We build industrial robots and sell them through system integrators. Their customers, who handle car bodies and heavy castings, want a floor-standing six-axis arm with its tool services already fitted. We expect to sell about 1,000 a year.

1. Carry 205 kg, centred 300 mm in front of the tool flange, with a reach of 2.80 m from the first axis to the wrist centre.
2. Turn at 80°/s or more on the three main axes and 100°/s or more on the wrist axes, over three shifts.
3. With the services connected, turn at least ±150° at the base, ±270° in forearm roll, ±115° in wrist tilt and ±320° at the flange.
4. Take tools made for ISO 9409-1-160 with eleven M12 threads.
5. Fit our floor plates: eight M24 bolts on an 800 mm circle, in pairs 15° apart on the diagonals. The base stays within 1,150 x 800 mm.
6. Weigh no more than 1,700 kg complete, as sites have 2-tonne hoists.
7. Bring two 16 mm air hoses, a fieldbus cable and a 24 V, 4 A cable from the base to the fixed half of the tool's rotary union. The lines that wear at the wrist must be changeable without opening the arm.
8. Work with our present cabinet: 400 V motor drives, a 24 V supply and an RS-422 link, through two floor cables.
9. With the drives off, one person can free any single axis. One wrong press must not drop the arm.
10. Withstand dust and oil mist at 5 to 45 °C. Any motor must come out without taking the arm apart.
11. Satisfy ISO 10218-1.

This is an upper-middle product: cost matters, but a stopped line costs the customer more. We have machining, gear cutting, grinding, sheet metal, welding, painting and assembly. Regular suppliers cover castings, forgings, extrusions, stampings, mouldings, springs, electronics and drive parts.

**Design reasoning**

**What 205 kg asks of each axis**

The payload weighs 2,011 N. The flange lies 200 mm from the wrist centre, so the load acts at 500 mm and puts 1,006 N m on axis 5. With the wrist turned sideways, axis 4 sees the same. About axis 3 the lever is √(200² + 1,689²) = 1,701 mm, or 3,400 N m from the payload alone. With the arm's own weight I estimate 5,200 N m.

Axis 2 is the hard one. Arm and payload together ask about 13,500 N m at full stretch.

The links follow from the reach: 320 mm from axis 1 to axis 2, 1,280 mm for the lower arm, then 200 mm up and 1,189 mm along to the wrist. Axis 2 ends at 85°, where the lower arm brings 1,275 mm, so 1,182.5 mm along would leave the wrist 6 mm short.

**Taking weight off axis 2**

A drive that holds 13,500 N m would need about twice the 7,000 N m reducer that I want to use. A counterweight could help, but 8,600 N m on a 0.7 m lever means 1,250 kg, which breaks the mass limit. A gas spring is light, but it loses force when it leaks.

I choose four nested steel springs in a barrel, which pull on a 225 mm crank of the lower arm. Together they give about 100 N/mm and are shortened by 150 mm at rest. At 85° forward the stroke is 241 mm, so they pull 391 x 100 = 39 kN on a lever of 219 mm, or 8.6 kN m. With the arm upright, the rod lies in line with the crank and adds no torque. About 6,200 N m is left at worst for a drive that gives 30 x 270 x 0.85 = 6,885 N m.

**Bought reducers where the axis is short, gears where cables pass**

Axes 1, 2, 3 and 6 get bought cycloidal reducers, whose main bearings also carry the joint. On axis 3, 250:1 and a 28 N m motor exceed the reducer's 5,700 N m, so the reducer sets the rating. On axis 6 it sets 630 N m, enough for the payload 310 mm off the axis.

A motor and reducer in line on axis 4 would block the middle of the forearm, where the cables of motors 5 and 6 must run. So the motor stands beside the housing and drives a hollow shaft through spur gears, 16:137 and 14:130, or 79.5:1. With 18 N m and 95% efficiency that gives 1,360 N m. Axis 5 has three stages in one cheek of the wrist, 116:1, and its gears limit it to 1,350 N m. The other cheek is left for cables.

The forearm runs on two angular-contact bearings 349 mm apart. The payload alone loads the front one with 2,011 x 1,832 / 349 = 10.6 kN, and it is the larger of the two, with a 150 mm bore.

**A turret with a hole through it**

Cables and hoses rise through axis 1. Its reducer is therefore hollow, and a 20-tooth pinion above it drives a 112-tooth ring gear with a 118 mm bore. An acetal sleeve keeps the cables off the turning gear. The total ratio is 199:1.

A steel pin, 44 mm across, hangs from the frame and meets a lug on the base. It is left soft, so an overrun bends the pin, which is then renewed. Threads round the base take further stops for a shorter swing. Axes 2, 3 and 5 end on polyurethane dampers, which suit slow overruns only. Before release they must give way to stops that catch the laden arm at full speed, which may cost axes 3 and 5 some travel but must leave axis 5 the ±115° of the brief and axis 2 its 85° for the reach. At 90°/s the payload alone brings 205 x 2.98² x 1.57² / 2 = 2,200 J to axis 2, and a damper that gives 10 mm, 246 mm from the axis, would have to push with 220 kN on average. The stroke of the new stops and the castings behind them have still to be worked out.

**Castings for the structure**

Base, frame, arms and wrist are ductile iron, sand cast with cores. Welded boxes would need many plates and stress relief for shapes that flow round bearings and motors. At 1,000 a year the patterns pay. The process asks for draft, fairly even walls and openings through which the cores are held and cleaned out.

The lower arm is a closed box with 10 mm walls, about 332 x 186 mm near its foot. Ignoring its cut corners, 13.5 kN m bends it by 13.5 x 10⁶ / 886,000 = 15 MPa; counting them, by about 21 MPa. Stiffness decides here, not strength. Both its reducer seats are milled in one set-up, which keeps axes 2 and 3 parallel.

Gears are 16MnCr5, hobbed, case-hardened and ground on their flanks. Their shafts sit on fixed bored centres, so no mesh is adjusted at assembly; only the preload of two bearing pairs is set, by shims. Flat covers and brackets are laser-cut steel. The conduit clamps are moulded, as each robot needs twelve halves.

**Wires that twist, hoses that slide**

The motor harness runs inside the lower arm and the forearm, and crosses axes 1 and 4 near their centres, where it twists instead of bending. I estimate up to 510° of twist a metre, so it is made of loose cores and thin screened pairs in a sleeve. Inside the wrist, only the fine leads of motor 6 cross axis 5.

The tool lines could also go through the forearm, but its liner is only 66 mm wide and a worn hose would mean opening the arm. They run outside in a 52 mm conduit. On the elbow a case holds the conduit in a U, with a long spring round it. Wrist movement draws out up to 620 mm, and the spring takes it back.

At the tool, the conduit's holder is screwed to the fixed case of reducer 6. The flange turns inside it, so axis 6 winds nothing up. A ball in the clamp lets the conduit turn and tilt by 20°.

**Brakes that open by hand**

Each motor has a brake that needs 24 V to open. Seven buttons sit behind a guard on the frame, one for each axis and one that enables the others. An axis is freed only while two are held. The boards lie behind the same cover, and the measuring board reports all six resolvers by RS-422.

**Building and servicing**

Reducer 1 goes under the frame, and both are lowered onto the base, which stands on an open rig so that the screws are reached from below. Reducer 2, the lower arm, the finished elbow and the finished wrist follow. The balancer is closed in a press and hung in last. Then come boards, harness, covers and hoses. Four M20 eye bolts in the feet lift the robot, and a fifth on the frame steadies it.

Motors 1 to 4 unscrew from outside. Motor 5 comes out under the wrist's cable cover. For motor 6, axis 5 is tilted to 90° and the motor is drawn out between the cheeks. The arm must be propped first, as the brake leaves with the motor. Before release axis 2 also needs a lock that holds the arm down: at 85° the balancer's 8,600 N m outweighs the empty arm's 13,500 - 2,011 x 2.98 = 7,500 N m, and a folded arm's by more. Where the lock grips frame and arm has still to be worked out, for up to 8,600 N m, or 35 kN at 246 mm from the axis.

**Check against the brief**

1. Payload: met for static torque on axes 1, 4, 5 and 6. Axes 2 and 3 have only about a tenth to spare (6,885 N m for 6,200, and 5,700 for 5,200) on estimated weights, so theirs isn't shown until the castings are weighed. The reducers' tilting loads and the life of gears and bearings are to be tested. Reach: met, 320 + 1,280 x sin 85° + √(200² + 1,189²) = 2,801 mm with axis 2 at its 85° limit.
2. Speed: met, 90 to 100°/s on the main axes and 120 to 190°/s on the wrist, where no motor makes more than 345 V of the drives' 400 V. Three-shift duty is to be tested.
3. Travel: met one axis at a time, ±170°, ±300°, ±130° and ±360°. In a few combined corners hoses or holder would touch the arm; these have still to be mapped, and barred in the controller if the buyer agrees.
4. Tool flange: met, eleven M12 threads and a 12 mm dowel hole on a 160 mm circle, with a 100 mm pilot.
5. Floor plate: met, eight holes for M24 on an 800 mm circle, in pairs 15° apart on the diagonals, and 1,004 x 730 mm.
6. Mass: met. My budget is 1,305 kg, but I estimate 1,460 kg as built, 12% over it.
7. Services: met in layout, with two 16 mm hoses, a fieldbus cable and 1.5 mm² cores for the 4 A; bending life is to be tested. The upper hoses part at couplings over the elbow, and the case opens from above.
8. Cabinet: connections met, function to be tested.
9. Hand release: met in layout, fault behaviour to be tested.
10. Motor access: missed for motor 2, which waits for the lock on axis 2, and met for the others. Sealing and temperature are to be tested.
11. ISO 10218-1: missed until axes 2, 3 and 5 have stops that catch the laden arm at full speed. The rest is to be assessed.

Cost: not costed.

The model doesn't yet have the changes due before release: it still has the dampers on axes 2, 3 and 5, and it lacks the lock on axis 2 and the changes to holder rod, harness loop and wrist cheek that are named below.

Weak spots remain. With axes 4 and 5 both near their ends, the conduit bends to an estimated 55 to 75 mm radius, too tight for every cycle, so the holder's rod must be moved or lengthened. The harness tube at the elbow is also bent hard with axis 3 at -180° and needs a longer loop. The balancer springs reach an estimated 715 to 822 MPa at full stroke, so they are shot-peened and preset. Their fatigue life, at a swing of up to 822 x 241 / 391 = 507 MPa, must be worked out before release. The tool holder passes the wrist's cheek by only about 2 mm, which a sand casting can use up, so the cheek must be milled back there.

design.py (build123d, millimetres) builds the pieces and their assembly, and ends with product, the parts list, where each made piece names the folder of its shop programs. Its other words: bodies: what moves as one, the first standing still; joins: how the copies of a body hold; joints: a tree, each at 0 in the pose drawn; loops: pins that close a linkage; couples: gears, screws, belts and cables; springs: their two ends; order: each copy with the way it comes from, and how far; show: about six seconds of the product at work; stands: false if it is held, hung or bolted down; mounted: what a wall, door or bench holds; slack: loose by nature, but captive; in_place: wound, tied or threaded where it sits; yearly: how many are made in a year; spec: the ratings, loads, sizes and flows of such a product; drives: what moves each axis; tools: tool points with their payload; unit: two parts of one bought reducer or screw; harnesses: wires and cables with their ends, holds and runs, cut to length; tolerances: datums, sizes and fits that matter, by piece. Part 1 of 5:

FILE: design.py
"""Six-axis floor robot, 205 kg payload and 2.80 m reach, with a spring balancer and an outside hose package."""

import functools
import math
from collections import namedtuple

from build123d import *


# ---------------------------------------------------------------- Axes
SHOULDER_X, SHOULDER_Z = 320, 780
LOWER_ARM, ELBOW_RISE, UPPER_ARM, HAND = 1280, 200, 1189, 200
FOREARM_Z = SHOULDER_Z + LOWER_ARM + ELBOW_RISE
RANGES = {1: (-170, 170), 2: (-65, 85), 3: (-180, 70), 4: (-300, 300), 5: (-130, 130), 6: (-360, 360)}
PAYLOAD, PAYLOAD_OFFSET = 205, 300  # kg, and its centre from the flange
FLOOR = Pos()  # the origins of the links
SHOULDER = Pos(SHOULDER_X, 0, SHOULDER_Z)
ELBOW = Pos(SHOULDER_X, 0, FOREARM_Z)
WRIST = Pos(SHOULDER_X + UPPER_ARM, 0, FOREARM_Z)

# ---------------------------------------------------------------- Fits and screws
PLAY, TIGHT, SNUG = 0.06, 0.04, 0.02  # on the diameter: off a spigot, onto a pressed shaft, and the grip of a bearing's seat or a motor's bore
PITCH = {3: 0.5, 4: 0.7, 5: 0.8, 6: 1, 8: 1.25, 10: 1.5, 12: 1.75, 16: 2, 20: 2.5, 30: 2}
CLEARANCE = {3: 3.4, 4: 4.5, 5: 5.5, 6: 6.6, 8: 9, 10: 11, 12: 13.5, 16: 17.5}
HEAD = {3: 5.5, 4: 7, 5: 8.5, 6: 10, 8: 13, 10: 16, 12: 18, 16: 24}
COUNTERBORE = {5: 10, 6: 11, 8: 15, 10: 18, 12: 20, 16: 26}
HEXAGON = {3: 2.5, 4: 3, 5: 4, 6: 5, 8: 6, 10: 8, 12: 10, 16: 14}
LOCK_NUTS = {5: (8, 4.7, 1.5), 6: (10, 5.2, 1.8), 8: (13, 6.8, 2.4)}  # across flats, height, collar
# Socket cap screws are of class 12.9. Screws in tapped holes go in with a compound that locks and seals them
Key, KEY_L = namedtuple("Key", "width height sunk"), 22
KEYS = {12: Key(4, 4, 2.5), 22: Key(6, 6, 3.5), 24: Key(8, 7, 4), 27: Key(8, 7, 4), 35: Key(10, 8, 5)}  # DIN 6885 A, by the shaft
SHIM = 0.5  # the nominal shim that sets a bearing pair's preload

# Machined features and screws. "at" lies on the face that they start from, and its z points out of the metal.
Facing = namedtuple("Facing", "at")
Seat = namedtuple("Seat", "at d depth floor lead corner", defaults=(None, 1, 0))  # floor: the inner diameter of its shoulder
Holes = namedtuple("Holes", "at spots d depth pitch sink reamed", defaults=(0, None, False))  # sink: (diameter, depth)
Slot = namedtuple("Slot", "at edge depth")
Groove, FACE_CORD, GROOVE_W, GROOVE_DEPTH = namedtuple("Groove", "at bore"), 2, 3, 1.5  # for an O-ring in a joint's face
Screws = namedtuple("Screws", "link at spots m length grip kind", defaults=("ISO4762",))  # at: the tapped face
Studs, STUD_M = namedtuple("Studs", "link at spots length sheet grip"), 6  # clinched into a sheet that is too thin to tap
Gear = namedtuple("Gear", "module teeth z0 z1 shift thinned", defaults=(0, 0.025))  # thinned: off each tooth, half of its mesh's backlash
Gasket, GASKET_T = namedtuple("Gasket", "edge window screws"), 1
Sheet = namedtuple("Sheet", "t path edge windows", defaults=((),))  # path: (x, z) of its middle; edge: (leg, along it, y, radius)


def up(z, x=0, y=0):
    return Plane((x, y, z), (1, 0, 0), (0, 0, 1))


def down(z, x=0, y=0):
    return Plane((x, y, z), (1, 0, 0), (0, 0, -1))


def right(y, x=0, z=0):
    return Plane((x, y, z), (1, 0, 0), (0, -1, 0))


def left(y, x=0, z=0):
    return Plane((x, y, z), (1, 0, 0), (0, 1, 0))


def front(x, y=0, z=0):
    return Plane((x, y, z), (0, 1, 0), (1, 0, 0))


def rear(x, y=0, z=0):
    return Plane((x, y, z), (0, 1, 0), (-1, 0, 0))


def shifted(at, x=0, y=0, z=0, turn=0):
    return Plane(at.location * Pos(x, y, z) * Rot(0, 0, turn))


def flipped(at, z=0):
    return Plane(at.location * Pos(0, 0, z) * Rot(180, 0, 0))


def spot(r, angle, x=0, y=0):
    return x + r * math.cos(math.radians(angle)), y + r * math.sin(math.radians(angle))


def circle_of(count, r, start=0):
    return [spot(r, start + 360 * k / count) for k in range(count)]


def grid(xs, ys):
    return [(x, y) for x in xs for y in ys]


def oblong(x0, x1, y0, y1, r=0):
    return [(x0, y0, r), (x1, y0, r), (x1, y1, r), (x0, y1, r)]


def hull(*circles):
    """The outline round circles (x, y, radius), given anticlockwise."""
    normals = [math.degrees(math.atan2(b[1] - a[1], b[0] - a[0]) - math.acos((a[2] - b[2]) / math.dist(a[:2], b[:2]))) for a, b in zip(circles, circles[1:] + circles[:1])]
    points = []
    for k, (x, y, r) in enumerate(circles):
        arc = (normals[k] - normals[k - 1]) % 360
        parts = 1 + (arc > 120)
        points += [(*spot(r / math.cos(math.radians(arc / parts / 2)), normals[k - 1] + arc * (n + 0.5) / parts, x, y), r) for n in range(parts)]
    return points


def pear(x0, r0, x1, r1):
    return hull((x0, 0, r0), (x1, 0, r1))


def tapped(screws, through=None):
    """The threads for a set of screws: blind, or through a wall of that thickness."""
    depth = through or screws.length - screws.grip
    return Holes(screws.at, screws.spots, screws.m, math.ceil(depth + 2 * PITCH[screws.m]), PITCH[screws.m])


def cleared(screws, thick=None):
    """Their holes in the piece that they clamp, counterbored if it is thicker than their grip."""
    thick = thick or screws.grip
    sink = (COUNTERBORE[screws.m], thick - screws.grip) if thick > screws.grip else None
    return Holes(screws.at.offset(thick), screws.spots, CLEARANCE[screws.m], thick + 1, sink=sink)


def seen_from(place, *cuts):
    """Features given on the link, in the coordinates of a piece that lies at place."""
    return [cut._replace(at=Plane(place.location.inverse() * cut.at.location)) for cut in cuts]


def tip(gear):
    return gear.module * (gear.teeth + 2 + 2 * gear.shift)


def centres(a, b):
    return a.module * (a.teeth + b.teeth) / 2


def lightening(gear, count, r, d):
    return Holes(up(gear.z1), circle_of(count, r), d, gear.z1 - gear.z0 + 1)


def grooved(d, root, z0, z1):
    return [(d, z0), (root, z0), (root, z1), (d, z1)]


def key_floor(d, z):
    return front(d / 2 - KEYS[d].sunk, 0, z)


def key_edge(key):
    return oblong(-key.width / 2, key.width / 2, -KEY_L / 2, KEY_L / 2, key.width / 2)


def key_seat(d, z):
    return Slot(front(d, 0, z), key_edge(KEYS[d]), d / 2 + KEYS[d].sunk)


def keyway_top(d):
    return d / 2 + KEYS[d].height - KEYS[d].sunk + 0.3


def keyway(d, z0, z1):
    return Slot(up(z1), oblong(0, keyway_top(d), -KEYS[d].width / 2, KEYS[d].width / 2), z1 - z0)


def dowel_slot(x, y, depth):
    """Draws a cover's second dowel hole out toward the first, so that it only stops the cover turning."""
    return Slot(down(0, x, y), oblong(-3.5, 3.5, -3, 3, 3), depth)


def stud_holes(studs):
    return Holes(studs.at, studs.spots, STUD_M, studs.sheet + 1)


def plug_hole(at, depth):
    return Holes(at, [(0, 0)], 16, depth, 1.5)


def thread_hole(at, m, depth, spots=((0, 0),)):
    return Holes(at, list(spots), m, depth, PITCH[m])


# Sheet metal is bent on a radius of 1.5 thicknesses.
BEND_RADIUS, BEND_K = 1.5, 0.43
Leg = namedtuple("Leg", "at zero start end angle")  # at: the blank's origin as this leg sees it; the rest along the blank


def legs_of(sheet):
    points = [Vector(x, 0, z) for x, z in sheet.path]
    ways = [(b - a).normalized() for a, b in zip(points, points[1:])]
    turns = [math.atan2(a.X * b.Z - a.Z * b.X, a.dot(b)) for a, b in zip(ways, ways[1:])] + [0]
    found, start, behind = [], 0, 0
    for a, b, way, turn in zip(points, points[1:], ways, turns):
        ahead = (BEND_RADIUS + 0.5) * sheet.t * math.tan(abs(turn) / 2)
        zero, normal = start - behind, Vector(-way.Z, 0, way.X)
        end = zero + (b - a).length - ahead
        found.append(Leg(Plane(a - way * zero - normal * (sheet.t / 2), way, normal), zero, start, end, math.degrees(turn)))
        start, behind = end + abs(turn) * (BEND_RADIUS + BEND_K) * sheet.t, ahead
    return found


def on_leg(sheet, leg, along, y, side):
    """A place on the upper (1) or lower (-1) face of a leg."""
    found = legs_of(sheet)[leg]
    at = shifted(found.at, found.zero + along, y)
    return at.offset(sheet.t) if side > 0 else flipped(at)


# ---------------------------------------------------------------- Motors: the flange's face is z = 0, the shaft points to -z
Motor = namedtuple("Motor", "square length spigot circle m bore kg torque constant")  # constant: N m an amp, wound for 345 V at most at its axis's top speed
MOTOR_175 = Motor(175, 310, 130, 200, 12, 24, 29, 30, 1.4)
MOTOR_155 = Motor(155, 275, 130, 180, 10, 22, 22, 28, 1.5)
MOTOR_130 = Motor(130, 215, 110, 150, 8, 24, 13, 18, 2.35)
MOTOR_100 = Motor(100, 190, 80, 115, 6, 12, 4.5, 7, 1.45)
SERVOS = {1: MOTOR_175, 2: MOTOR_175, 3: MOTOR_155, 4: MOTOR_130, 5: MOTOR_130, 6: MOTOR_100}
MOTOR_FLANGE, MOTOR_SPIGOT, MOTOR_NOSE, MOTOR_SOCKET = 16, 9, 10, 32  # thickness, two lengths, depth of the pinion's bore
MOTOR_BOX, RECEPTACLE, GLAND = 56, 14, 5  # length of the connection box, heights of its sockets and of the glands that clamp flying leads

# ---------------------------------------------------------------- Gears
# The flanks are ground after hardening to ISO 1328 class 5, true to the bore or journals. The centres are fixed, and bored to 0.01, which leaves the slow meshes 0.03 to 0.07 of backlash
CENTRE_GEAR, PINION_1 = Gear(2.5, 112, 0, 28, 0, 0.1), Gear(2.5, 20, -87, -55, 0, 0.1)
MOTOR_PINION, FIRST_WHEEL = Gear(1.25, 16, -56, -36, 0.5, 0.05), Gear(1.25, 137, 4, 22, -0.5, 0.05)
MIDDLE_PINION, MIDDLE_WHEEL = Gear(2, 31, 58, 80), Gear(2, 87, 3, 23)
LAST_PINION, GEAR_4 = Gear(2.5, 14, 17, 56, 0.5), Gear(2.5, 130, -1, 36, -0.5)  # both last meshes carry 1,150 MPa on their flanks at rated torque
TILT_PINION, GEAR_5 = Gear(3, 17, LAST_PINION.z0, LAST_PINION.z1, 0.4), Gear(3, 82, 46, 83, -0.4)
JOURNAL, JOURNAL_L, WHEEL_BORE, MIDDLE_BORE, WHEEL_HUB, GEAR_SHAFT_L = 25, 15, 27, 35, 26, 97
SHAFT_BEARING, END_FLOAT = (JOURNAL, 52, JOURNAL_L), 0.4
MOTOR_KEY_Z, LAST_KEY_Z, MIDDLE_KEY_Z = 5, LAST_PINION.z1 + WHEEL_HUB / 2, JOURNAL_L + WHEEL_HUB / 2

# ---------------------------------------------------------------- Where the drives sit, each on its link
MOTOR_1_ANGLE = 128
MOTOR_1 = shifted(up(372, *spot(centres(CENTRE_GEAR, PINION_1), MOTOR_1_ANGLE)), turn=MOTOR_1_ANGLE - 90)
MOTOR_2 = shifted(left(60, SHOULDER_X, SHOULDER_Z), turn=180)
MOTOR_3 = left(-70, 0, -ELBOW_RISE)
SHAFT_4_Y = centres(LAST_PINION, GEAR_4)
MOTOR_4_ANGLE = -20
MOTOR_4 = shifted(front(-125, *spot(centres(MOTOR_PINION, FIRST_WHEEL), MOTOR_4_ANGLE, SHAFT_4_Y)), turn=-90)
SHAFT_5B_X = -centres(TILT_PINION, GEAR_5)
SHAFT_5A_X = SHAFT_5B_X - centres(MIDDLE_PINION, MIDDLE_WHEEL)
MOTOR_5 = shifted(left(-93, SHAFT_5A_X - centres(MOTOR_PINION, FIRST_WHEEL)), turn=180)
MOTOR_6 = rear(88)


def motor_screws(link, at, motor, length):
    return Screws(link, at, circle_of(4, motor.circle / 2, 45), motor.m, length, MOTOR_FLANGE)


MOTOR_1_SCREWS = motor_screws(FLOOR, MOTOR_1, MOTOR_175, 35)
MOTOR_2_SCREWS = motor_screws(FLOOR, MOTOR_2, MOTOR_175, 35)
MOTOR_3_SCREWS = motor_screws(ELBOW, MOTOR_3, MOTOR_155, 35)
MOTOR_4_SCREWS = motor_screws(ELBOW, MOTOR_4, MOTOR_130, 30)
MOTOR_5_SCREWS = motor_screws(WRIST, MOTOR_5, MOTOR_130, 30)
MOTOR_6_SCREWS = motor_screws(WRIST, MOTOR_6, MOTOR_100, 25)

# ---------------------------------------------------------------- Cycloidal reducers: the case's mounting face is z = 0, the output looks to +z
Reducer = namedtuple("Reducer", "flange thick spigot sunk nose carrier out bore kg ratio rated")
REDUCER_1 = Reducer(462, 40, 400, 35, 68, 330, 80, 140, 92, 35.61, 3140)
REDUCER_2 = Reducer(404, 45, 340, 48, 65, 300, 75, 60, 100, 270, 7000)
REDUCER_3 = Reducer(336, 35, 284, 48, 53, 248, 63, 50, 60, 250, 5700)
REDUCER_6 = Reducer(176, 22, 134, 32, 24, 124, 30, 26, 8.9, 121, 630)
REDUCER_1_AT = down(245)
REDUCER_2_AT = right(-30, SHOULDER_X, SHOULDER_Z)
REDUCER_3_AT = right(-177, 0, -ELBOW_RISE)
REDUCER_6_AT = front(140)
CASE_1_SCREWS = Screws(FLOOR, REDUCER_1_AT, circle_of(20, 215, 9), 12, 45, 27)
CASE_2_SCREWS = Screws(FLOOR, REDUCER_2_AT, circle_of(24, 187, 7.5), 12, 50, 32)
CASE_3_SCREWS = Screws(ELBOW, REDUCER_3_AT, circle_of(16, 155, 11.25), 12, 40, 22)
CASE_6_SCREWS = Screws(WRIST, REDUCER_6_AT, circle_of(12, 78, 15), 8, 25, 13)
CARRIER_1_SCREWS = Screws(FLOOR, REDUCER_1_AT.offset(REDUCER_1.out), circle_of(16, 135, 11.25), 16, 65, 39)
CARRIER_2_SCREWS = Screws(FLOOR, REDUCER_2_AT.offset(REDUCER_2.out), circle_of(18, 117), 16, 50, 27)
CARRIER_3_SCREWS = Screws(ELBOW, REDUCER_3_AT.offset(REDUCER_3.out), [spot(88, group + 19 * k) for group in (30, 150, 270) for k in range(-2, 3)], 16, 45, 24)
CARRIER_6_SCREWS = Screws(WRIST, REDUCER_6_AT.offset(REDUCER_6.out), circle_of(9, 37), 10, 25, 11)
INPUT_FLANGE_D, INPUT_FLANGE_Z, CENTRE_BORE = 190, 290, 118  # the hollow input of reducer 1
CENTRE_GEAR_AT = shifted(up(INPUT_FLANGE_Z - 3), turn=MOTOR_1_ANGLE)
CENTRE_GEAR_SCREWS = Screws(FLOOR, CENTRE_GEAR_AT.offset(3), circle_of(6, 84), 8, 35, 25)
CENTRE_GEAR_GROOVE = Groove(flipped(CENTRE_GEAR_SCREWS.at), 134)
DRAIN_X, DRAIN_D = -105, 10  # the oil port in the carrier of reducer 1, from which a hose leads to a plug in the connector plate
DRAIN_GROOVE = Groove(up(CARRIER_1_SCREWS.at.origin.Z, DRAIN_X), 25)
DRAIN_AT = shifted(CARRIER_1_SCREWS.at, DRAIN_X, 0, CARRIER_1_SCREWS.grip)

# ---------------------------------------------------------------- Turned sections of the gears: (diameter, z, corner)
CENTRE_GEAR_SECTION = [(CENTRE_BORE, 3, -1), (INPUT_FLANGE_D, 3), (INPUT_FLANGE_D, 0, -0.5), (tip(CENTRE_GEAR), 0), (tip(CENTRE_GEAR), 28), (140, 28), (140, 54, -1.5), (CENTRE_BORE, 54, -1)]


def pinion_section(gear, motor, *neck):
    end = MOTOR_SOCKET - MOTOR_NOSE - 2
    return [(0, gear.z0), (tip(gear), gear.z0), (tip(gear), gear.z1), *neck, (motor.bore + SNUG, end, -1), (0, end)]


def wheel_section(gear, bore):
    face, hub = bore + 6, bore + 13
    return [(bore, 0, -0.5), (face, 0), (hub, 1.5), (hub, gear.z0), (tip(gear), gear.z0), (tip(gear), gear.z1), (hub, gear.z1), (hub, WHEEL_HUB - 1.5), (face, WHEEL_HUB), (bore, WHEEL_HUB, -0.5)]


def shaft_section(*middle):
    far = GEAR_SHAFT_L - JOURNAL_L
    return [(0, 0), (JOURNAL + 0.01, 0, -1), (JOURNAL + 0.01, JOURNAL_L), *middle, (middle[-1][0], far, -0.5), (JOURNAL + 0.01, far), (JOURNAL + 0.01, GEAR_SHAFT_L, -1), (0, GEAR_SHAFT_L)]


PINION_1_SECTION = pinion_section(PINION_1, MOTOR_175, (34, PINION_1.z1), (34, -MOTOR_NOSE), (MOTOR_175.bore + SNUG, -MOTOR_NOSE))
# The neck is thin only where the hob runs out, and the shank enters the rotor without a step: at rated torque they bend by 75 and 51 MPa
PINION_NECK = [(18, MOTOR_PINION.z1, 1), (18, -24, 20), (MOTOR_130.bore + SNUG, -14)]
MOTOR_PINION_SECTION = pinion_section(MOTOR_PINION, MOTOR_130, *PINION_NECK)
LAST_SHAFT_SECTION, TILT_SHAFT_SECTION = (shaft_section((31, JOURNAL_L), (31, gear.z0), (tip(gear), gear.z0), (tip(gear), gear.z1), (bore + TIGHT, gear.z1))
                                          for gear, bore in ((LAST_PINION, WHEEL_BORE), (TILT_PINION, MIDDLE_BORE)))
MIDDLE_SHAFT_SECTION = shaft_section((WHEEL_BORE + TIGHT, JOURNAL_L, -0.5), (WHEEL_BORE + TIGHT, JOURNAL_L + WHEEL_HUB), (36, JOURNAL_L + WHEEL_HUB), (36, MIDDLE_PINION.z0),
                                     (tip(MIDDLE_PINION), MIDDLE_PINION.z0), (tip(MIDDLE_PINION), MIDDLE_PINION.z1), (32, MIDDLE_PINION.z1))

# ---------------------------------------------------------------- Base
BASE_SEAT_Z, SKIRT_Z, FOOT_Z, FOOT_TOP = 172, 14, 18, 50
BASE_DRUM = [(0, SKIRT_Z), (670, SKIRT_Z), (666, 120, 12), (500, 163, 20), (462, 176, 6), (460, 201), (408, 201), (408, BASE_SEAT_Z, 3), (0, BASE_SEAT_Z)]
# The roof runs on unbroken under the reducer's seat, where 16 kN m of overturning bend it by 23 MPa, 69 MPa in the seat's corner
BASE_ROOM = [(0, 0), (642, 0), (642, 32), (649, 40), (645, 108, 20), (470, 146, 60), (344, DRAIN_AT.origin.Z, 30), (170, DRAIN_AT.origin.Z), (170, 210), (0, 210)]
SEAT_CORNER = 1.5
STOP_BLOCK = [(-42, 170), (42, 170), (42, 178), (25, 182, 8), (25, 250), (-25, 250), (-25, 182, 8), (-42, 178)]  # y, z
FOOT = [(100, 100), (292, 128), (377, 213, 15), (377, 360, 45), (196, 360, 15), (128, 292)]
FOOT_RIB = [(280, FOOT_Z), (402, FOOT_Z), (402, FOOT_TOP + 4), (352, 128, 20), (280, 140)]  # radius, z
FOOT_PANEL = [(280, FOOT_TOP - 4), (338, FOOT_TOP - 4), (336, 124, 6), (280, 136)]  # the flat between a foot's ribs
FOOT_HALF, FOOT_RIB_T = 114, 20
ANCHOR_R, ANCHOR_SPREAD, ANCHOR_D = 400, 7.5, 30  # M24 floor bolts
LEVELLING_SPOTS = grid((-335, 335), (-322, 322))  # M20, for levelling screws and for the four eye bolts that the robot is hoisted by
BASE_RIB = [(236, 140), (322, 120), (306, 172, 5), (236, 183)]  # radius, z
BASE_RIB_ANGLES = [side * (22.5 + 15 * k) for side in (-1, 1) for k in range(9)]
BASE_RIB_THREADS = [spot(258, angle) for angle in BASE_RIB_ANGLES]  # for stops that shorten the travel of axis 1
BOX_FACE, BOX_HALF, BOX_TOP, BOX_END, LID_END, LID_HALF = -390, 195, 200, -600, -627, 270
PLATE_AT = rear(BOX_FACE, 0, 108)
PLATE_SCREWS = Screws(FLOOR, PLATE_AT, grid((-176, -60, 60, 176), (-79, 79)), 6, 16, 4)
BOTTOM_AT = down(SKIRT_Z)
BOTTOM_SCREWS = Screws(FLOOR, BOTTOM_AT, [spot(327.5, a) for a in (-110, -70, -15, 15, 70, 110)] + grid([-378], (-120, 120)), 6, 12, 2, "ISO7380")
LID_SCREWS = Screws(FLOOR, up(BOX_TOP), grid([-360], (-130, 0, 130)), 8, 16, 3, "ISO7380")
BOX_LID = Sheet(3, [(-335, BOX_TOP + 1.5), (BOX_END, BOX_TOP + 1.5), (LID_END, BOX_TOP + 8)],
                [(0, 0, -200, 8), (0, 75, -200), (0, 135, -LID_HALF), (1, 27, -LID_HALF, 5), (1, 27, LID_HALF, 5), (0, 135, LID_HALF), (0, 75, 200), (0, 0, 200, 8)])
BOX_SIDE = Sheet(3, [(-363, BOX_HALF + 1.5), (-410, BOX_HALF + 1.5), (-470, LID_HALF - 5), (BOX_END, LID_HALF - 5)], [(0, 0, -95, 5), (2, 130, -95, 5), (2, 130, 95, 5), (0, 0, 95, 5)])
BOX_SIDES_AT = [right(0, 0, 104), left(0, 0, 104)]
BOX_SIDE_SCREWS = [Screws(FLOOR, at.offset(BOX_HALF), grid([-376], (-35, 35)), 8, 16, 3, "ISO7380") for at in BOX_SIDES_AT]
# Sockets of the floor cables and hoses, across the connector plate
POWER_SOCKET, SIGNAL_SOCKET = (75, 18), (75, -36)
USER_SOCKETS, HOSE_UNIONS, DRAIN_UNION, EARTH_SPOT = [(-45, -30), (-95, -30)], [(-45, 25), (-95, 25)], (-14, 52), (10, -36)
DRAIN_UNION_AT, UNION_L = shifted(PLATE_AT, *DRAIN_UNION, 4), 24
POWER_SOCKET_SCREWS = Screws(FLOOR, shifted(PLATE_AT, *POWER_SOCKET, 4), grid((-65, 65), (-16, 16)), 4, 10, 5)
# The cables' clips stand on a bracket of the connector plate, and come out with it through the base's opening
PLATE_BRACKET = Sheet(6, [(BOX_FACE + 3, 140), (BOX_FACE + 3, 84), (-226, 84)],
                      [(0, 0, -31, 6), (1, 129, -31, 8), (1, 129, -106, 8), (1, 161, -106, 8), (1, 161, 106, 8), (1, 129, 106, 8), (1, 129, 1, 8), (0, 0, 1, 6)])
PLATE_BRACKET_SCREWS = Screws(FLOOR, PLATE_AT, grid([-15], (-22, -2)), 6, 10, 4)
LUG_T = 1  # the thickness of a ring terminal
EARTH_SCREW = Screws(FLOOR, flipped(shifted(PLATE_AT, *EARTH_SPOT)), [(0, 0)], 8, 20, LUG_T)
BASE_BOND = Screws(FLOOR, down(128, -310, 112), [(0, 0)], 6, 12, LUG_T)  # in reach through the opening

# ---------------------------------------------------------------- Balancer: its own z runs from the pivot along the rod, its y is up
BALANCER_Y, BALANCER_TILT, BALANCER_SPAN, CRANK = -190, 12, 700, 225
PIVOT_X, PIVOT_Z = spot(-BALANCER_SPAN, BALANCER_TILT, SHOULDER_X, SHOULDER_Z)
BALANCER = Pos(PIVOT_X, BALANCER_Y, PIVOT_Z) * Rot(0, -BALANCER_TILT, 0) * front(0).location
TRUNNION, EAR_T, EAR_D, PIVOT_D = 197, 32, 116, 40
INNER_EAR_Y, OUTER_EAR_Y = BALANCER_Y + TRUNNION + 1, BALANCER_Y - TRUNNION - 1

# ---------------------------------------------------------------- Frame
DECK_Z = 360
FRAME_RING = [(0, 245), (476, 245), (476, 288, 4), (436, 330, 20), (420, DECK_Z, 8), (0, DECK_Z)]
FRAME_ROOM = [(0, 245), (392, 245), (392, 320, 10), (368, 342, 10), (204, 342, 5), (198, 325), (148, 325), (148, 344), (106, 344), (106, 400), (0, 400)]
CHEEK_D, CHEEK_Y0, CHEEK_Y1, RIM_Y, WALL_Y = 444, -26, 85, 105, 212
# The trunk grows out of the ring and sweeps forward under axis 2: z, front, right, left, and the radii of its right and left front edges
TRUNK = [(296, 222, -196, 150, 165, 120), (335, 254, -168, 122, 150, 100), (390, 316, -128, 104, 90, 80), (425, 343, -120, 100, 58, 64), (490, 388, -120, 100, 42, 50),
         (560, 450, -120, 100, 34, 46), (620, 514, -120, 96, 30, 52), (690, 533, -120, 82, 28, 30), (770, 537, -120, 72, 28, 20), (830, 528, -120, 72, 28, 20)]
TRUNK_BACK = [(85, 280), (600, 280), (600, 825), (105, 825), (85, 690, 200)]
# The bowl flares from the ring to the cradle and the balancer's tray: z, and its radius at every 30 degrees from the left, round the back
BOWL = [(276, *[226] * 12), (315, 222, 222, 228, 246, 282, 286, 252, 246, 244, 232, 226, 222), (360, 215, 215, 226, 262, 330, 346, 278, 268, 282, 250, 226, 215),
        (408, 215, 215, 226, 280, 362, 392, 298, 286, 322, 290, 240, 215)]
BOWL_WALL, BOWL_END = 12, 16
CHEEK_POCKET = [(406, 588, 6), (300, 453), (300, 567, 6)]
CHEEK_RIB = [(480, 662), (480, 676), (290, 646), (290, 632)]
BOARD_BOX = [(297, 412, 10), (297, 632, 24), (190, 632, 40), (165, 705, 24), (108, 710, 24), (85, 660, 40), (85, 412)]
BOARD_WING = [(90, 670), (-32, 408, 10), (20, 325), (90, 325)]
WING_BOSSES = [left(WALL_Y + 3, x, z) for x, z in ((62, 560), (62, 404), (-5, 404))]  # for the user's equipment
BOARD_ROOM = oblong(101, 281, 432, 590, 10)
BOARD_LOFT = [(106, 570), (176, 570), (176, 620, 10), (152, 688, 8), (118, 692, 8), (106, 660, 10)]
CABLE_ENTRY, ENTRY_D, ENTRY_WALL, GROMMET_BORE = front(85, 78, 541), 60, 16, 23  # the boards' plugs pass before its grommet goes in
CRADLE_RELIEF = [(40, DECK_Z - 8), (120, DECK_Z - 8), (120, 560, 60), (160, 640), (500, 690), (620, 690), (620, 900), (40, 900)]  # what the trunk leaves free on the arm's side
CRADLE_Y, CRADLE_D = -120, 452
CRADLE_WINDOW = [(156, 424, 22), (262, 424, 36), (332, 492, 36), (332, 537, 18), (156, 537, 22)]
CRADLE_CORE = [(110, 362), (222, 362, 12), (250, 404, 8), (110, 404)]  # the trunk is hollow under the window
CRADLE_HOLES = [(350, 520), (370, 535)]  # for the user's brackets
TRAY = [(-110, -200, 20, 310, 352, 18), (-200, -240, -20, 330, 388, 26), (-280, -280, -70, 374, 446, 32), (-330, -312, -130, 404, 510, 34), (-362, -331, -176, 424, 544, 26),
        (OUTER_EAR_Y, -338, -190, 432, 548, 18)]  # y, x0, x1, z0, z1, corner
TRAY_CORE = (oblong(-178, -88, -222, -172, 20), 348)  # the tray's root is hollow under the balancer: outline and floor
INNER_EAR = [(-200, 280), (-232, 280), (-325, 450, 40), (PIVOT_X - 55, PIVOT_Z - 16), (PIVOT_X + 45, PIVOT_Z + 34), (-152, 545, 30), (-152, 300)]
EAR_GUSSET = [(-36, 330), (INNER_EAR_Y + 3, 330), (INNER_EAR_Y + 3, 500)]  # y, z
EAR_AT = right(OUTER_EAR_Y, PIVOT_X, PIVOT_Z)
EAR_LEAN = -60
EAR_SCREWS = Screws(FLOOR, shifted(EAR_AT, turn=EAR_LEAN), grid((140, 190), (-26, 26)), 16, 45, EAR_T - 8)
EAR_DOWELS, EAR_DOWEL = grid((120, 198), [0]), (16, 40)  # they carry the balancer's pull
PIVOT_SCREWS = [Screws(FLOOR, Plane(shifted(right(y, PIVOT_X, PIVOT_Z), turn=EAR_LEAN + 180).location * front(EAR_D / 2).location), [(0, 0)], 12, 30, 30 - (EAR_D - PIVOT_D - TIGHT) / 2, "ISO4026")
                for y in (INNER_EAR_Y + 14, OUTER_EAR_Y - 14)]
# The soft pin takes an overrun by bending, 40 degrees for 5.5 kJ, and is then renewed. Its 100 kN press the socket by 240 MPa at most
STOP_PIN_R, STOP_PIN_Z, STOP_PIN_D = 285, 335, 44
STOP_SOCKET, STOP_BOSS, STOP_PIN_GROOVE = 90, 43, (41, 49, 59)  # the socket's depth and the radius of its boss
STOP_PIN = [(0, -145), (40, -145, -4), (STOP_PIN_D - 0.2, -90), *grooved(STOP_PIN_D - 0.2, *STOP_PIN_GROOVE), (STOP_PIN_D - 0.2, STOP_SOCKET, -1), (0, STOP_SOCKET)]
STOP_PIN_SCREW = Screws(FLOOR, front(STOP_PIN_R + STOP_BOSS, 0, STOP_PIN_Z + 54), [(0, 0)], 8, 25, 2.5, "ISO4026")
SLEEVE = [(102, -200, -2), (112 - 0.4, -200, -1), (112 - 0.4, 0), (146, 0), (146, 6, -1), (102, 6, -3)]
SLEEVE_Z = DECK_Z + 3
SLEEVE_SCREWS = Screws(FLOOR, up(SLEEVE_Z), circle_of(3, 65, 60), 5, 14, 6)
DAMPER, DAMPER_BOSS = (60, 20, 32), 30  # length, height, width; half the width of the boss that carries two
DAMPER_2_R, DAMPER_2_ANGLE, DAMPER_2_Y = 246, 60, -90
BOARD_BOX_AT = left(WALL_Y, 191, 511)
BOARD_COVER_AT, BOARD_COVER = BOARD_BOX_AT.offset(GASKET_T), oblong(-105, 105, -97, 97, 8)
BOARD_COVER_SCREWS = Screws(FLOOR, BOARD_BOX_AT, grid((-98, 0, 98), (-88, 88)) + grid((-98, 98), [0]), 6, 12, 3 + GASKET_T, "ISO7380")
BOARD_GASKET = Gasket(BOARD_COVER, oblong(-90, 90, -79, 79, 10), BOARD_COVER_SCREWS)
FRAME_PLUGS = [up(DECK_Z + 4, 40, -125), Plane(Rot(0, 0, 72) * front(238, 0, 303).location), left(52, *spot(150, 75, SHOULDER_X, SHOULDER_Z)), left(52, *spot(160, -75, SHOULDER_X, SHOULDER_Z))]
FRAME_PLUG_DEPTHS = [26, 47, 34, 34]
FRAME_EYE = up(SHOULDER_Z + CHEEK_D / 2 + 6, SHOULDER_X, 62)  # seat of an eye bolt M20


def tangent_at(hub, angle, r, side):
    """A plane beside the ray at that angle, which looks the way that the angle rises (1) or falls (-1)."""
    return Plane(shifted(hub, turn=angle).location * Pos(r, 0) * Rot(-90 * side, 0, 0))


# ---------------------------------------------------------------- Balancer's pieces
BARREL_END, EYE_Z = -118, BALANCER_SPAN - CRANK
SPRING_SEATS = (352, 372, 384, 388)  # in the barrel's front wall, from the outside in
BARREL_BORE, BORED_TO, NOSE_Z = 332, 142, 390  # the piston's band runs in the bored length
BARREL = [(BARREL_BORE, BARREL_END, -2), (350, BARREL_END), (350, 356, 14), (312, 372), (300, 372), (272, 390, 8), (232, 392), (228, 402, 4), (136, 404), (128, 418, 5), (106, 418), (104, NOSE_Z), (62, NOSE_Z), (62, 325),
          (104, 325, 4), (132, 356, 10), (134, SPRING_SEATS[-1], 2), *((d, z) for z, ring in zip(SPRING_SEATS[::-1], ((139, 177), (177, 221), (221, 271), (271, BARREL_BORE))) for d in ring)]
BARREL_FLANGE = [(*spot(208, 22.5 + 45 * k), 60) for k in range(8)]
END_COVER_AT = down(BARREL_END)
END_COVER_SCREWS = Screws(BALANCER, END_COVER_AT, circle_of(8, 188, 22.5), 10, 30, 14)
END_COVER_T = 16  # its flange is spot-faced under the screws
JACK_SCREWS = Screws(BALANCER, END_COVER_AT.offset(38), circle_of(2, 120, 22.5), 12, 16, 0, "ISO4026")  # plugs; long screws in their place take the springs' force off the pins
PIVOT_BEARING, PIVOT_BALL, PIVOT_SEAT = (35, 55, 20), (47, 25), 21.6  # GE 35 to ISO 12240-1; its ball's diameter and width; the seat's depth
TRUNNIONS = [front(TRUNNION), rear(-TRUNNION)]
PISTON_Z, PISTON_BOSS, SEAT_STEP, ROD_D = -104, 64, 4, 60
PISTON_D, BAND_GROOVE = BARREL_BORE - 2, (BARREL_BORE - 5.2, -9.2, -2.8)  # for a guide band of 6.3 x 2.5
PISTON = [(0, -16), (200, -16), (PISTON_D, -12, -0.5), *grooved(PISTON_D, *BAND_GROOVE), (PISTON_D, 0, -0.5), *((d - top, SEAT_STEP * (k + top)) for k, d in enumerate((272, 222, 178, 140)) for top in (0, 1)),
          (70, 4 * SEAT_STEP, 8), (64, PISTON_BOSS, 1), (0, PISTON_BOSS)]
ROD_FOOT, ROD_PILOT, ROD_M, ROD_THREAD = PISTON_Z + PISTON_BOSS, 16, 30, (397, 424)
ROD = [(0, ROD_FOOT - 8), (ROD_PILOT - PLAY, ROD_FOOT - 8, -1), (ROD_PILOT - PLAY, ROD_FOOT), (ROD_D - PLAY, ROD_FOOT, -1), (ROD_D - PLAY, 392, -1),
       (ROD_M - 3, 392), (ROD_M - 3, ROD_THREAD[0]), (ROD_M, ROD_THREAD[0]), (ROD_M, ROD_THREAD[1], -1.3), (0, ROD_THREAD[1])]
ROD_FLATS, ROD_FLAT_L = [right(-25, 0, 20), left(25, 0, 20)], 32  # they hold the rod while the eye is tightened, and never reach the bush
ROD_PIN, ROD_PIN_Z = (6, 40), 417
PISTON_SCREWS = Screws(BALANCER, down(ROD_FOOT), circle_of(4, 19, 45), 12, 90, 70)
PISTON_RECESS = Seat(down(PISTON[0][1]), 62, PISTON_BOSS - PISTON[0][1] - PISTON_SCREWS.grip, 0)
# The guide bush is screwed in from outside: with the eye off and the piston at rest on the end cover, it is renewed while the springs stay shut in
BUSH_D, BUSH_FLANGE, BUSH_CIRCLE, WIPER, GREASE_GROOVE = 76, (100, 20), 86, (ROD_D, 70, 7), (63, 381, 376)
BUSH_SCREWS = Screws(BALANCER, up(NOSE_Z - BUSH_FLANGE[1]), circle_of(4, BUSH_CIRCLE / 2, 45), 5, 30, BUSH_FLANGE[1])
GUIDE_BUSH = [(ROD_D, 317, -1), (BUSH_D - PLAY, 317, -1), (BUSH_D - PLAY, NOSE_Z - BUSH_FLANGE[1]), (BUSH_FLANGE[0], NOSE_Z - BUSH_FLANGE[1]), (BUSH_FLANGE[0], NOSE_Z, -0.5),
              (WIPER[1], NOSE_Z, -0.5), (WIPER[1], NOSE_Z - WIPER[2]), (ROD_D, NOSE_Z - WIPER[2]), *grooved(ROD_D, *GREASE_GROOVE)]
NIPPLE_AT, GREASE_WAY = up(NOSE_Z, 0, BUSH_CIRCLE / 2), Plane(Pos(0, GREASE_GROOVE[0] / 2, sum(GREASE_GROOVE[1:]) / 2) * Rot(75, 0, 0))
EYE_BEARING, EYE_T, EYE_D, EYE_NECK = (35, 72, 28), ROD_PIN[1], 96, 50
Spring = namedtuple("Spring", "wire outer coils free fitted hand", defaults=("right",))
# Four nested springs, each shortened by 150 as fitted: 100 N/mm, 15 kN at rest and 39 kN at full stroke
# They are wound right and left in turn, so that their coils can't fall between each other, and are shot-peened and preset
OUTER_SPRING, SECOND_SPRING, THIRD_SPRING, INNER_SPRING = SPRINGS = [
    Spring(wire, outer, coils, SPRING_SEATS[k] - PISTON_Z - k * SEAT_STEP + 150, SPRING_SEATS[k] - PISTON_Z - k * SEAT_STEP, ("right", "left")[k % 2])
    for k, (wire, outer, coils) in enumerate(((24, 322, 4.25), (22, 268, 5.75), (19, 218, 7.25), (16, 174, 9)))]
PIVOT_PIN = [(0, 0), (50, 0, -0.5), (50, 5), (PIVOT_D + TIGHT, 5), (PIVOT_D + TIGHT, EAR_T), (PIVOT_BEARING[0] - SNUG, EAR_T), (PIVOT_BEARING[0] - SNUG, EAR_T + PIVOT_BALL[1], -1.5), (0, EAR_T + PIVOT_BALL[1])]
CRANK_AT = right(-246, *spot(-CRANK, BALANCER_TILT))  # on the lower arm: the outer face of the crank
CRANK_W, CRANK_GAP, CRANK_PAD_D, CRANK_PAD_H = 116, 44, 50, 4
CRANK_PADS = [face(BALANCER_Y + side * CRANK_GAP / 2, *spot(-CRANK, BALANCER_TILT)) for face, side in ((left, -1), (right, 1))]  # milled, inside the fork
EYE_SHAFT = [(0, -CRANK_W), (35 - 0.02, -CRANK_W, -1), (35 - 0.02, 0), (70, 0), (70, 6, -1), (0, 6)]
EYE_SHAFT_SCREWS = Screws(SHOULDER, CRANK_AT, circle_of(3, 27), 6, 16, 6)
EYE_SPACER = [(35.2, 0), (44, 0, -0.5), (44, (CRANK_GAP - EYE_BEARING[2]) / 2 - 0.2, -0.5), (35.2, (CRANK_GAP - EYE_BEARING[2]) / 2 - 0.2)]

# ---------------------------------------------------------------- Lower arm, about axis 2
ARM_ROWS = [(0, -168, 170, -326, -125), (130, -150, 224, -326, -130), (240, -112, 236, -328, -138), (360, -103, 229, -336, -150),
            (1000, -138, 183, -398, -216), (1080, -143, 177, -402, -225), (LOWER_ARM, -152, 152, -402, -228)]  # z, rear, front, outside, inside
ARM_WALL = 10
SHOULDER_HUB = [(400, 79, -2), (400, 122, 10), (350, 160, 20), (346, 330)]  # diameter, -y
ELBOW_HUB = [(322, 216, -2), (322, 250, 6), (312, 262), (308, 410)]
SHOULDER_DISH_D, ELBOW_DISH_D = 302, 250
SHOULDER_FACE = Plane(right(-246).location * Rot(0, 0, -17) * Rot(24, 0, 0))  # the slanted ends of the arm
ELBOW_FACE = Plane(right(-352, 0, LOWER_ARM).location * Rot(0, 0, 188) * Rot(14, 0, 0))
SHOULDER_COVER, ELBOW_COVER = oblong(-163, 163, -178, 178, 163), oblong(-138, 138, -142, 142, 138)
SHOULDER_SLOT = (-5, 55, 60, 200, 28)  # for the harness
ELBOW_HOLE, ELBOW_BORE, ELBOW_GRIP = 54, 32, -17  # the harness leaves along axis 3 in a tube of its own, behind the conduit; its plugs pass before the slit grommet goes in
ELBOW_GROMMET = [(ELBOW_BORE, ELBOW_GRIP - 5, 2), (ELBOW_BORE + 10, ELBOW_GRIP - 5, 1), (ELBOW_HOLE + 6, -3), *grooved(ELBOW_HOLE + 6, ELBOW_HOLE, 0, 3), (ELBOW_HOLE + 6, 7, 2), (ELBOW_BORE + 9, 7, 3), (ELBOW_BORE, ELBOW_GRIP + 5, 20)]
TRIM_WALL, TRIM_LEG, SHOULDER_TRIM_END = 1.5, 7, 146  # the trim on the slot's edge
SHOULDER_COVER_SCREWS = Screws(SHOULDER, SHOULDER_FACE.offset(-3), [spot(157, a, 0, math.copysign(15, a)) for a in (-65, -15, 35, 130, 180)], 5, 10, 3, "ISO7380")
ELBOW_COVER_SCREWS = Screws(SHOULDER, ELBOW_FACE.offset(-3), [spot(131.5, a, 0, math.copysign(4, a)) for a in range(-150, 180, 60)], 5, 10, 3, "ISO7380")
CRANK_EAR = [(-120, -118), (*spot(-CRANK - 44, BALANCER_TILT + 8), 40), (*spot(-CRANK - 44, BALANCER_TILT - 9), 40), (-135, 130), (-60, 0)]
CRANK_TIE = [(-150, -85), (-116, -156, 20), (-68, -166), (-50, -100)]  # joins the tails of the crank's cheeks under the hub, beyond the rod's swing
DAMPER_3_R, DAMPER_3_Y = 204, -203
DAMPER_2_SEATS = [shifted(tangent_at(right(DAMPER_2_Y), DAMPER_2_ANGLE, DAMPER_2_R, side), z=DAMPER_BOSS, turn=90) for side in (-1, 1)]
DAMPER_3_SEATS = [tangent_at(right(DAMPER_3_Y, 0, LOWER_ARM), -90, DAMPER_3_R, side).offset(DAMPER_BOSS) for side in (-1, 1)]
DAMPER_SCREWS = [Screws(SHOULDER, at, grid((-18, 18), [0]), 6, 16, 5, "ISO7380") for at in DAMPER_2_SEATS + DAMPER_3_SEATS]
# The dampers' bosses: the ray that each lies on; its side and its ribs, as (radius, -y); the thick wall behind it, and how far that goes in -y
DAMPER_BOSSES = [(shifted(right(0), turn=DAMPER_2_ANGLE), oblong(227, 266, 57, 165, 3), [(260, 60), (266, 60), (335, 150), (335, 170), (260, 170)], oblong(165, 300, -62, 62, 30), 162),
                 (shifted(right(0, 0, LOWER_ARM), turn=-90), oblong(172, 236, 186, 240, 3), [(230, 189), (236, 189), (290, 218), (290, 235), (230, 235)], oblong(140, 275, -70, 70, 30), 250)]
DAMPER_2_WEB = [(180, -80), (219, -40), (230, -DAMPER_BOSS), (230, DAMPER_BOSS), (219, 40), (180, 80)]  # ties the boss to the hub
ARM_BOND = Screws(SHOULDER, right(-264, -25, LOWER_ARM - 48), [(0, 0)], 6, 12, LUG_T)
ARM_CLAMP_PADS = [shifted(right(-380, 36, 545), turn=90), shifted(right(-418, 24, 1015), turn=90)]
ARM_BOSSES = [right(-381, 112, 758), right(-336, 118, 255), right(-337, 32, 280), left(-163, 130, 560), left(-163, -20, 560), left(-178, 120, 710), left(-178, -30, 710)]  # for the user's equipment
ARM_PAD = front(215, -275, 705)
ARM_PLATE_HOLES = Holes(left(-147, 45, 342), grid((-27, 27), (-12, 12)), 4, 8)  # for the rivets of a rating plate

# ---------------------------------------------------------------- Elbow housing, about the point of axis 4 above axis 3
GEAR_CASE_X, HOUSING_NOSE = -215, 245
HOUSING = [(370, GEAR_CASE_X), (370, -165, 10), (336, -135, 20), (280, -122, 20), (264, -100, 20), (264, 186), (274, 192, 3), (274, 224, 3), (256, 228), (256, HOUSING_NOSE, 3)]
HOUSING_ROOM = [(334, GEAR_CASE_X - 1), (334, -170, 10), (290, -150, 10), (214, -150), (210, -155), (168, -155), (168, -120), (246, -104, 10), (246, 172, 10), (196, 182), (196, HOUSING_NOSE + 1)]
FRONT_BEARING, REAR_BEARING = (150, 210, 28), (130, 180, 24)
FRONT_BEARING_X, REAR_BEARING_X, GEAR_4_X, SHAFT_4_X = 192, -155, -221, -240
FOREARM_SEAL, GEAR_4_SEAL, CENTRE_SEAL = (190, 220, 15), (80, 100, 10), (140, 170, 12)


def gear_case(inset):
    """The outline of the gear case of axis 4 in y and z."""
    return hull((0, 0, 184 - inset), (294, -66, 60 - inset), (294, 62, 60 - inset))


GEAR_COVER_AT = rear(GEAR_CASE_X)  # the gear covers, the cable guide and the forearm's flanges lie on liquid sealant
GEAR_COVER_RIM, GEAR_COVER_H = 38, 75
GEAR_COVER_SCREWS = Screws(ELBOW, GEAR_COVER_AT, [spot(175.5, a) for a in range(80, 300, 40)] + [(170, 144), spot(51.5, 55, 294, 66), spot(51.5, -55, 294, -62), (170, -142)], 6, 40, 30)
GEAR_COVER_DOWELS = [(-175.5, 0), (345.5, 0)]
GEAR_COVER_SLOT = dowel_slot(*GEAR_COVER_DOWELS[0], 13)
CABLE_GUIDE = [(56, -135, -1.5), (63, -135, -1), (63, -3), (83.8, -3, -0.5), (83.8, 0), (122, 0), (122, 4, -1), (56, 4, -1)]  # keeps the harness off the turning gear
CABLE_GUIDE_SCREWS = Screws(ELBOW, GEAR_COVER_AT.offset(GEAR_COVER_H), circle_of(3, 55.5, 90), 4, 10, 4, "ISO7380")
GUIDE_SEAL = [(15, -16, 3), (57, -16, -2), (57, 4), (68, 4), (68, 8, 2), (15, 8, 3)]  # shuts the forearm and the wrist round the harness
SADDLE = (-50, 170, 100, 165)  # the pad on top: from x, to x, half its width, its height
HOUSING_PLUGS = [front(-128, 200, 92), front(-128, 160, -108), left(-92, -98, -ELBOW_RISE - 35), left(-92, 98, -ELBOW_RISE + 35)]
HOUSING_PLUG_DEPTHS = [23, 23, 22, 22]

# ---------------------------------------------------------------- Forearm; in two pieces for the lathe's length
FOREARM_X, FOREARM_L, SHAFT_END, SEAL_LEAD = 250, 438.5, -165, 8
# A plastic pipe lines the turning shaft; its flared mouth is caught between shaft and forearm
SHAFT_BORE, LINER = 76, (75, 66, SHAFT_END + 4, FOREARM_X + 17)  # outside, bore, from, to
LINER_MOUTH = [(LINER[0] - 0.2, 5, -1), (98, 5), (98, 8.9), (89.6, 8.9), (89.6, 30, -1), (LINER[1], 30, 10), (LINER[1], LINER[3] - FOREARM_X), (LINER[0] - 0.2, LINER[3] - FOREARM_X)]
FOREARM_SHAFT = [(SHAFT_BORE, SHAFT_END, -1), (130.02, SHAFT_END, -1), (130.02, -128), (132, -128), (132, 170), (148, 184), (149, 188), (150.02, 188), (150.02, 220), (190, 220, -1.5),
                 (190, FOREARM_X - SEAL_LEAD), (184, FOREARM_X),  # the lead-in for the seal's lip
                 (100 - PLAY, FOREARM_X), (100 - PLAY, FOREARM_X + 5, -1), (SHAFT_BORE, FOREARM_X + 5, -1), (SHAFT_BORE, 210), (110, 180), (110, -105), (SHAFT_BORE, -125)]
GEAR_4_SECTION = [(66, -64, -2), (80, -64, -1.5), (80, GEAR_4.z0), (tip(GEAR_4), GEAR_4.z0), (tip(GEAR_4), GEAR_4.z1), (144, GEAR_4.z1), (144, 66 - SHIM, -1),
                  (REAR_BEARING[0], 66 - SHIM, -0.5), (REAR_BEARING[0], SHAFT_END - GEAR_4_X), (66, SHAFT_END - GEAR_4_X, -2)]  # its pilot is pressed on the bearing's seat
GEAR_4_SCREWS = Screws(ELBOW, rear(SHAFT_END), circle_of(12, 52, 15), 10, 80, SHAFT_END - GEAR_4_X - GEAR_4.z0)
GEAR_4_GROOVE = Groove(GEAR_4_SCREWS.at, 82)
FOREARM = [(90, 9), (100, 9), (100, 0, -0.5), (204, 0), (204, 26, 3), (196, 32), (196, 248), (200, 251), (200, 258), (190, 262), (190, FOREARM_L - 46), (196, FOREARM_L - 38), (196, FOREARM_L - 36), (248, FOREARM_L - 36, 3), (248, FOREARM_L),
           (186 - 3 * PLAY, FOREARM_L), (186 - 3 * PLAY, FOREARM_L + 5, -1), (170, FOREARM_L + 5), (176, 24, 6), (152, 24), (152, 22), (90, 22)]
FOREARM_SCREWS = Screws(ELBOW, front(FOREARM_X), circle_of(12, 63, 15), 12, 40, 22)
HAND_HOLE_X, HAND_HOLE_Y = 405, 101
HAND_HOLES = [right(-HAND_HOLE_Y, HAND_HOLE_X), left(HAND_HOLE_Y, HAND_HOLE_X)]
HAND_COVER = [(-112, 0, 28), (-60, -48, 28), (94, -48, 34), (94, 48, 34), (-60, 48, 28)]
HAND_COVER_SCREWS = [Screws(ELBOW, at, grid((-48, 48), (-39, 39)), 5, 10, 3 + GASKET_T, "ISO7380") for at in HAND_HOLES]
HAND_COVERS_AT = [at.offset(GASKET_T) for at in HAND_HOLES]
HAND_GASKET = Gasket(HAND_COVER, oblong(-76, 76, -30, 30, 30), HAND_COVER_SCREWS[0])
FOREARM_PAD, FOREARM_PAD_SIZE = up(106, 365), oblong(-50, 50, -28, 28, 8)  # for the user's equipment

# ---------------------------------------------------------------- Wrist, about its centre
WRIST_FACE = FOREARM_X + FOREARM_L - UPPER_ARM
WRIST_SCREWS = Screws(WRIST, rear(WRIST_FACE), circle_of(12, 110, 15), 12, 55, 36)
FORK, TILT_HALF, GEAR_WALL, GEAR_FACE, CHEEK_FLOOR, CABLE_FACE = 92, 88, -126, -162, 114, 128  # y
WRIST_ROWS = [(-478, -122, 122, 122, 121), (-425, -150, 125, 126, 70), (-290, -150, 125, 121, 45), (-120, -150, 125, 102, 30)]  # x, y0, y1, half height, corner
WRIST_ROOM = [(WRIST_FACE, -84, 84, 84, 83), (-470, -85, 88, 88, 83), (-430, -89, 108, 113, 57), (-285, -89, 108, 109, 34), (-202, -89, 80, 42, 20)]
GEAR_CHEEK, CABLE_CHEEK = (-345, 112, 0, 143), (-378, 104, 0, 104)  # two circles: x, radius, x, radius
THROAT_D, SCOOP_D, SCOOP_ANGLE = 300, 212, RANGES[5][1] + 2
HOLDER_X, HOLDER_D = REDUCER_6_AT.origin.X + REDUCER_6.thick, 222
SCOOP = [(2 * FORK - 2, 100), (SCOOP_D, 135), (SCOOP_D, HOLDER_X - 10), (HOLDER_D + 5, HOLDER_X - 2), (HOLDER_D + 5, 420)]
TILT_BEARING, TILT_SEAL, JOURNAL_BEARING, JOURNAL_SEAL = (100, 140, 20), (100, 120, 12), (80, 110, 16), GEAR_4_SEAL
JOURNAL_FACE = 120
WRIST_DAMPER = (30, 18, 8, 10)  # diameter, height, thread, stud
WRIST_DAMPER_SEATS = [tangent_at(right(0), side * SCOOP_ANGLE, REDUCER_6_AT.origin.X, -side).offset(-SCOOP_D / 2) for side in (-1, 1)]


def cheek(circles, inset):
    x0, r0, x1, r1 = circles
    return pear(x0, r0 - inset, x1, r1 - inset)


def cheek_spots(circles, inset, rear_angles, front_angles, between):
    x0, r0, x1, r1 = circles
    flank = math.degrees(math.acos((r0 - r1) / (x1 - x0)))
    return ([spot(r0 - inset, a, x0) for a in rear_angles] + [spot(r1 - inset, a, x1) for a in front_angles]
            + [spot(r0 + f * (r1 - r0) - inset, side * flank, x0 + f * (x1 - x0)) for f in between for side in (-1, 1)])


WRIST_COVER_AT, CABLE_COVER_AT = right(GEAR_FACE), left(CABLE_FACE)
WRIST_COVER_SCREWS = Screws(WRIST, WRIST_COVER_AT, cheek_spots(GEAR_CHEEK, 8, (150, 210), (-30, 30), (0, 0.33, 0.67, 1)), 6, 16, 6)
WRIST_COVER_DOWELS = cheek_spots(GEAR_CHEEK, 8, [180], [0], [])
CABLE_COVER_SCREWS = Screws(WRIST, CABLE_COVER_AT, cheek_spots(CABLE_CHEEK, 8, [180], [0], (0, 0.5, 1)), 5, 12, 4 + GASKET_T)
WRIST_GASKET = Gasket(cheek(CABLE_CHEEK, 0), cheek(CABLE_CHEEK, 16), CABLE_COVER_SCREWS)
WRIST_COVER_RIM, WRIST_COVER_H, WRIST_COVER_TOP, CABLE_COVER_RIM, CABLE_COVER_H = 13, 41, 55, 10, 36
WRIST_COVER_SLOT = dowel_slot(*WRIST_COVER_DOWELS[0], WRIST_COVER_RIM + 0.5)
WRIST_PLUGS = [up(WRIST_COVER_H, -45, -92), up(WRIST_COVER_TOP, -330, 0)]  # on the gear cover
GEAR_5_AT, JOURNAL_AT = right(5 - TILT_HALF), left(TILT_HALF - 5)
GEAR_5_DOWELS, GEAR_5_DOWEL = circle_of(3, 35), (12, 32)  # they carry the torque
GEAR_5_DOWEL_ROOM = 0.04  # they are pressed into the housing, and the gear's holes are ground to a push fit
GEAR_5_SCREWS = Screws(WRIST, GEAR_5_AT, [spot(35, 30 * k) for k in range(12) if k % 4], 10, 80, 68)
GEAR_5_GROOVE = Groove(GEAR_5_AT, 87)
GEAR_5_SECTION = [(0, 0), (100.02, 0, -1.5), (100.02, 43), (112, 43), (112, GEAR_5.z0), (tip(GEAR_5), GEAR_5.z0), (tip(GEAR_5), GEAR_5.z1), (96, GEAR_5.z1, -1), (96, GEAR_5_SCREWS.grip), (0, GEAR_5_SCREWS.grip)]
JOURNAL_SECTION = [(44, 0, -1), (80.02, 0, -1.5), (80.02, 37 + SHIM), (90, 37 + SHIM), (90, 43, -1), (44, 43, -3)]
JOURNAL_SCREWS = Screws(WRIST, JOURNAL_AT, circle_of(6, 32, 30), 6, 45, 36)
TILT_REAR = -58
MOTOR_6_LEAD = [(MOTOR_100.spigot + 2.3, 0), (MOTOR_100.spigot, -2)]  # 30 degrees, for the O-ring of motor 6
TILT_PLUG = up(TILT_HALF + 2, 106)
MOTOR_CAP_AT = rear(TILT_REAR)
MOTOR_CAP = [(132, 0), (174, 0), (173, 8), (144, 8), (138, 56, 14), (0, 56), (0, 51), (128, 51, 8)]
MOTOR_CAP_SCREWS = Screws(WRIST, MOTOR_CAP_AT, grid((-40, 40), (-69, 69)), 5, 16, 8 + GASKET_T)
CAP_GASKET = Gasket(oblong(-87, 87, -87, 87, 87), oblong(-60, 60, -60, 60, 28), MOTOR_CAP_SCREWS)
# Tool flange to ISO 9409-1-160-11-M12
DISC_D, DISC_T, DISC_CIRCLE, DISC_PILOT, DISC_HUB = 200, 35, 160, 100, 130
DISC_NOTCHES = circle_of(2, DISC_PILOT / 2 + 4, 135)
DISC_AT = front(HAND - DISC_T)
TOOL_DISC = [(0, 5), (REDUCER_6.carrier, 5), (REDUCER_6.carrier, 0, -0.5), (DISC_HUB, 0, -0.5), (DISC_HUB, 8, 1), (DISC_D, 8, -0.5), (DISC_D, DISC_T, -1), (DISC_PILOT, DISC_T, -1), (DISC_PILOT, DISC_T - 8), (0, DISC_T - 8)]

# ---------------------------------------------------------------- Hose package: a clamp's own x runs along the conduit
CONDUIT_D, CLAMP_FOOT, CLAMP_CAP, CLAMP_SPAN, CLAMP_W = 52, 42, 16, 45, 40
RIB_BLEND = 2
GRIP_D = 51  # clamps and wear rings squeeze the conduit
CORRUGATION_D, CORRUGATION_PITCH = 48, 6  # three ribs of each wear ring lie in its corrugations
RING_D, RING_W, RING_SPAN, INSERT_BORE = 76, 30, 31, 33


def clamp_screws(link, pad):
    return Screws(link, pad, grid([0], (-CLAMP_SPAN, CLAMP_SPAN)), 6, 65, CLAMP_FOOT + CLAMP_CAP)


def on_bracket(place, sheet, leg, along, y, side, turn=0):
    return shifted(Plane(place.location * on_leg(sheet, leg, along, y, side).location), turn=turn)


def strip(legs, length, y0, y1):
    return [(0, 0, y0, 8), (legs - 1, length, y0, 8), (legs - 1, length, y1, 8), (0, 0, y1, 8)]


ACROSS = Plane((0, 0, 0), (0, 1, 0), (0, 0, 1))  # brackets that are bent about lines along x
RISER_BRACKET = Sheet(6, [(82, 590), (82, 650), (38, 690), (38, 760)], strip(3, 70, -13, 101))
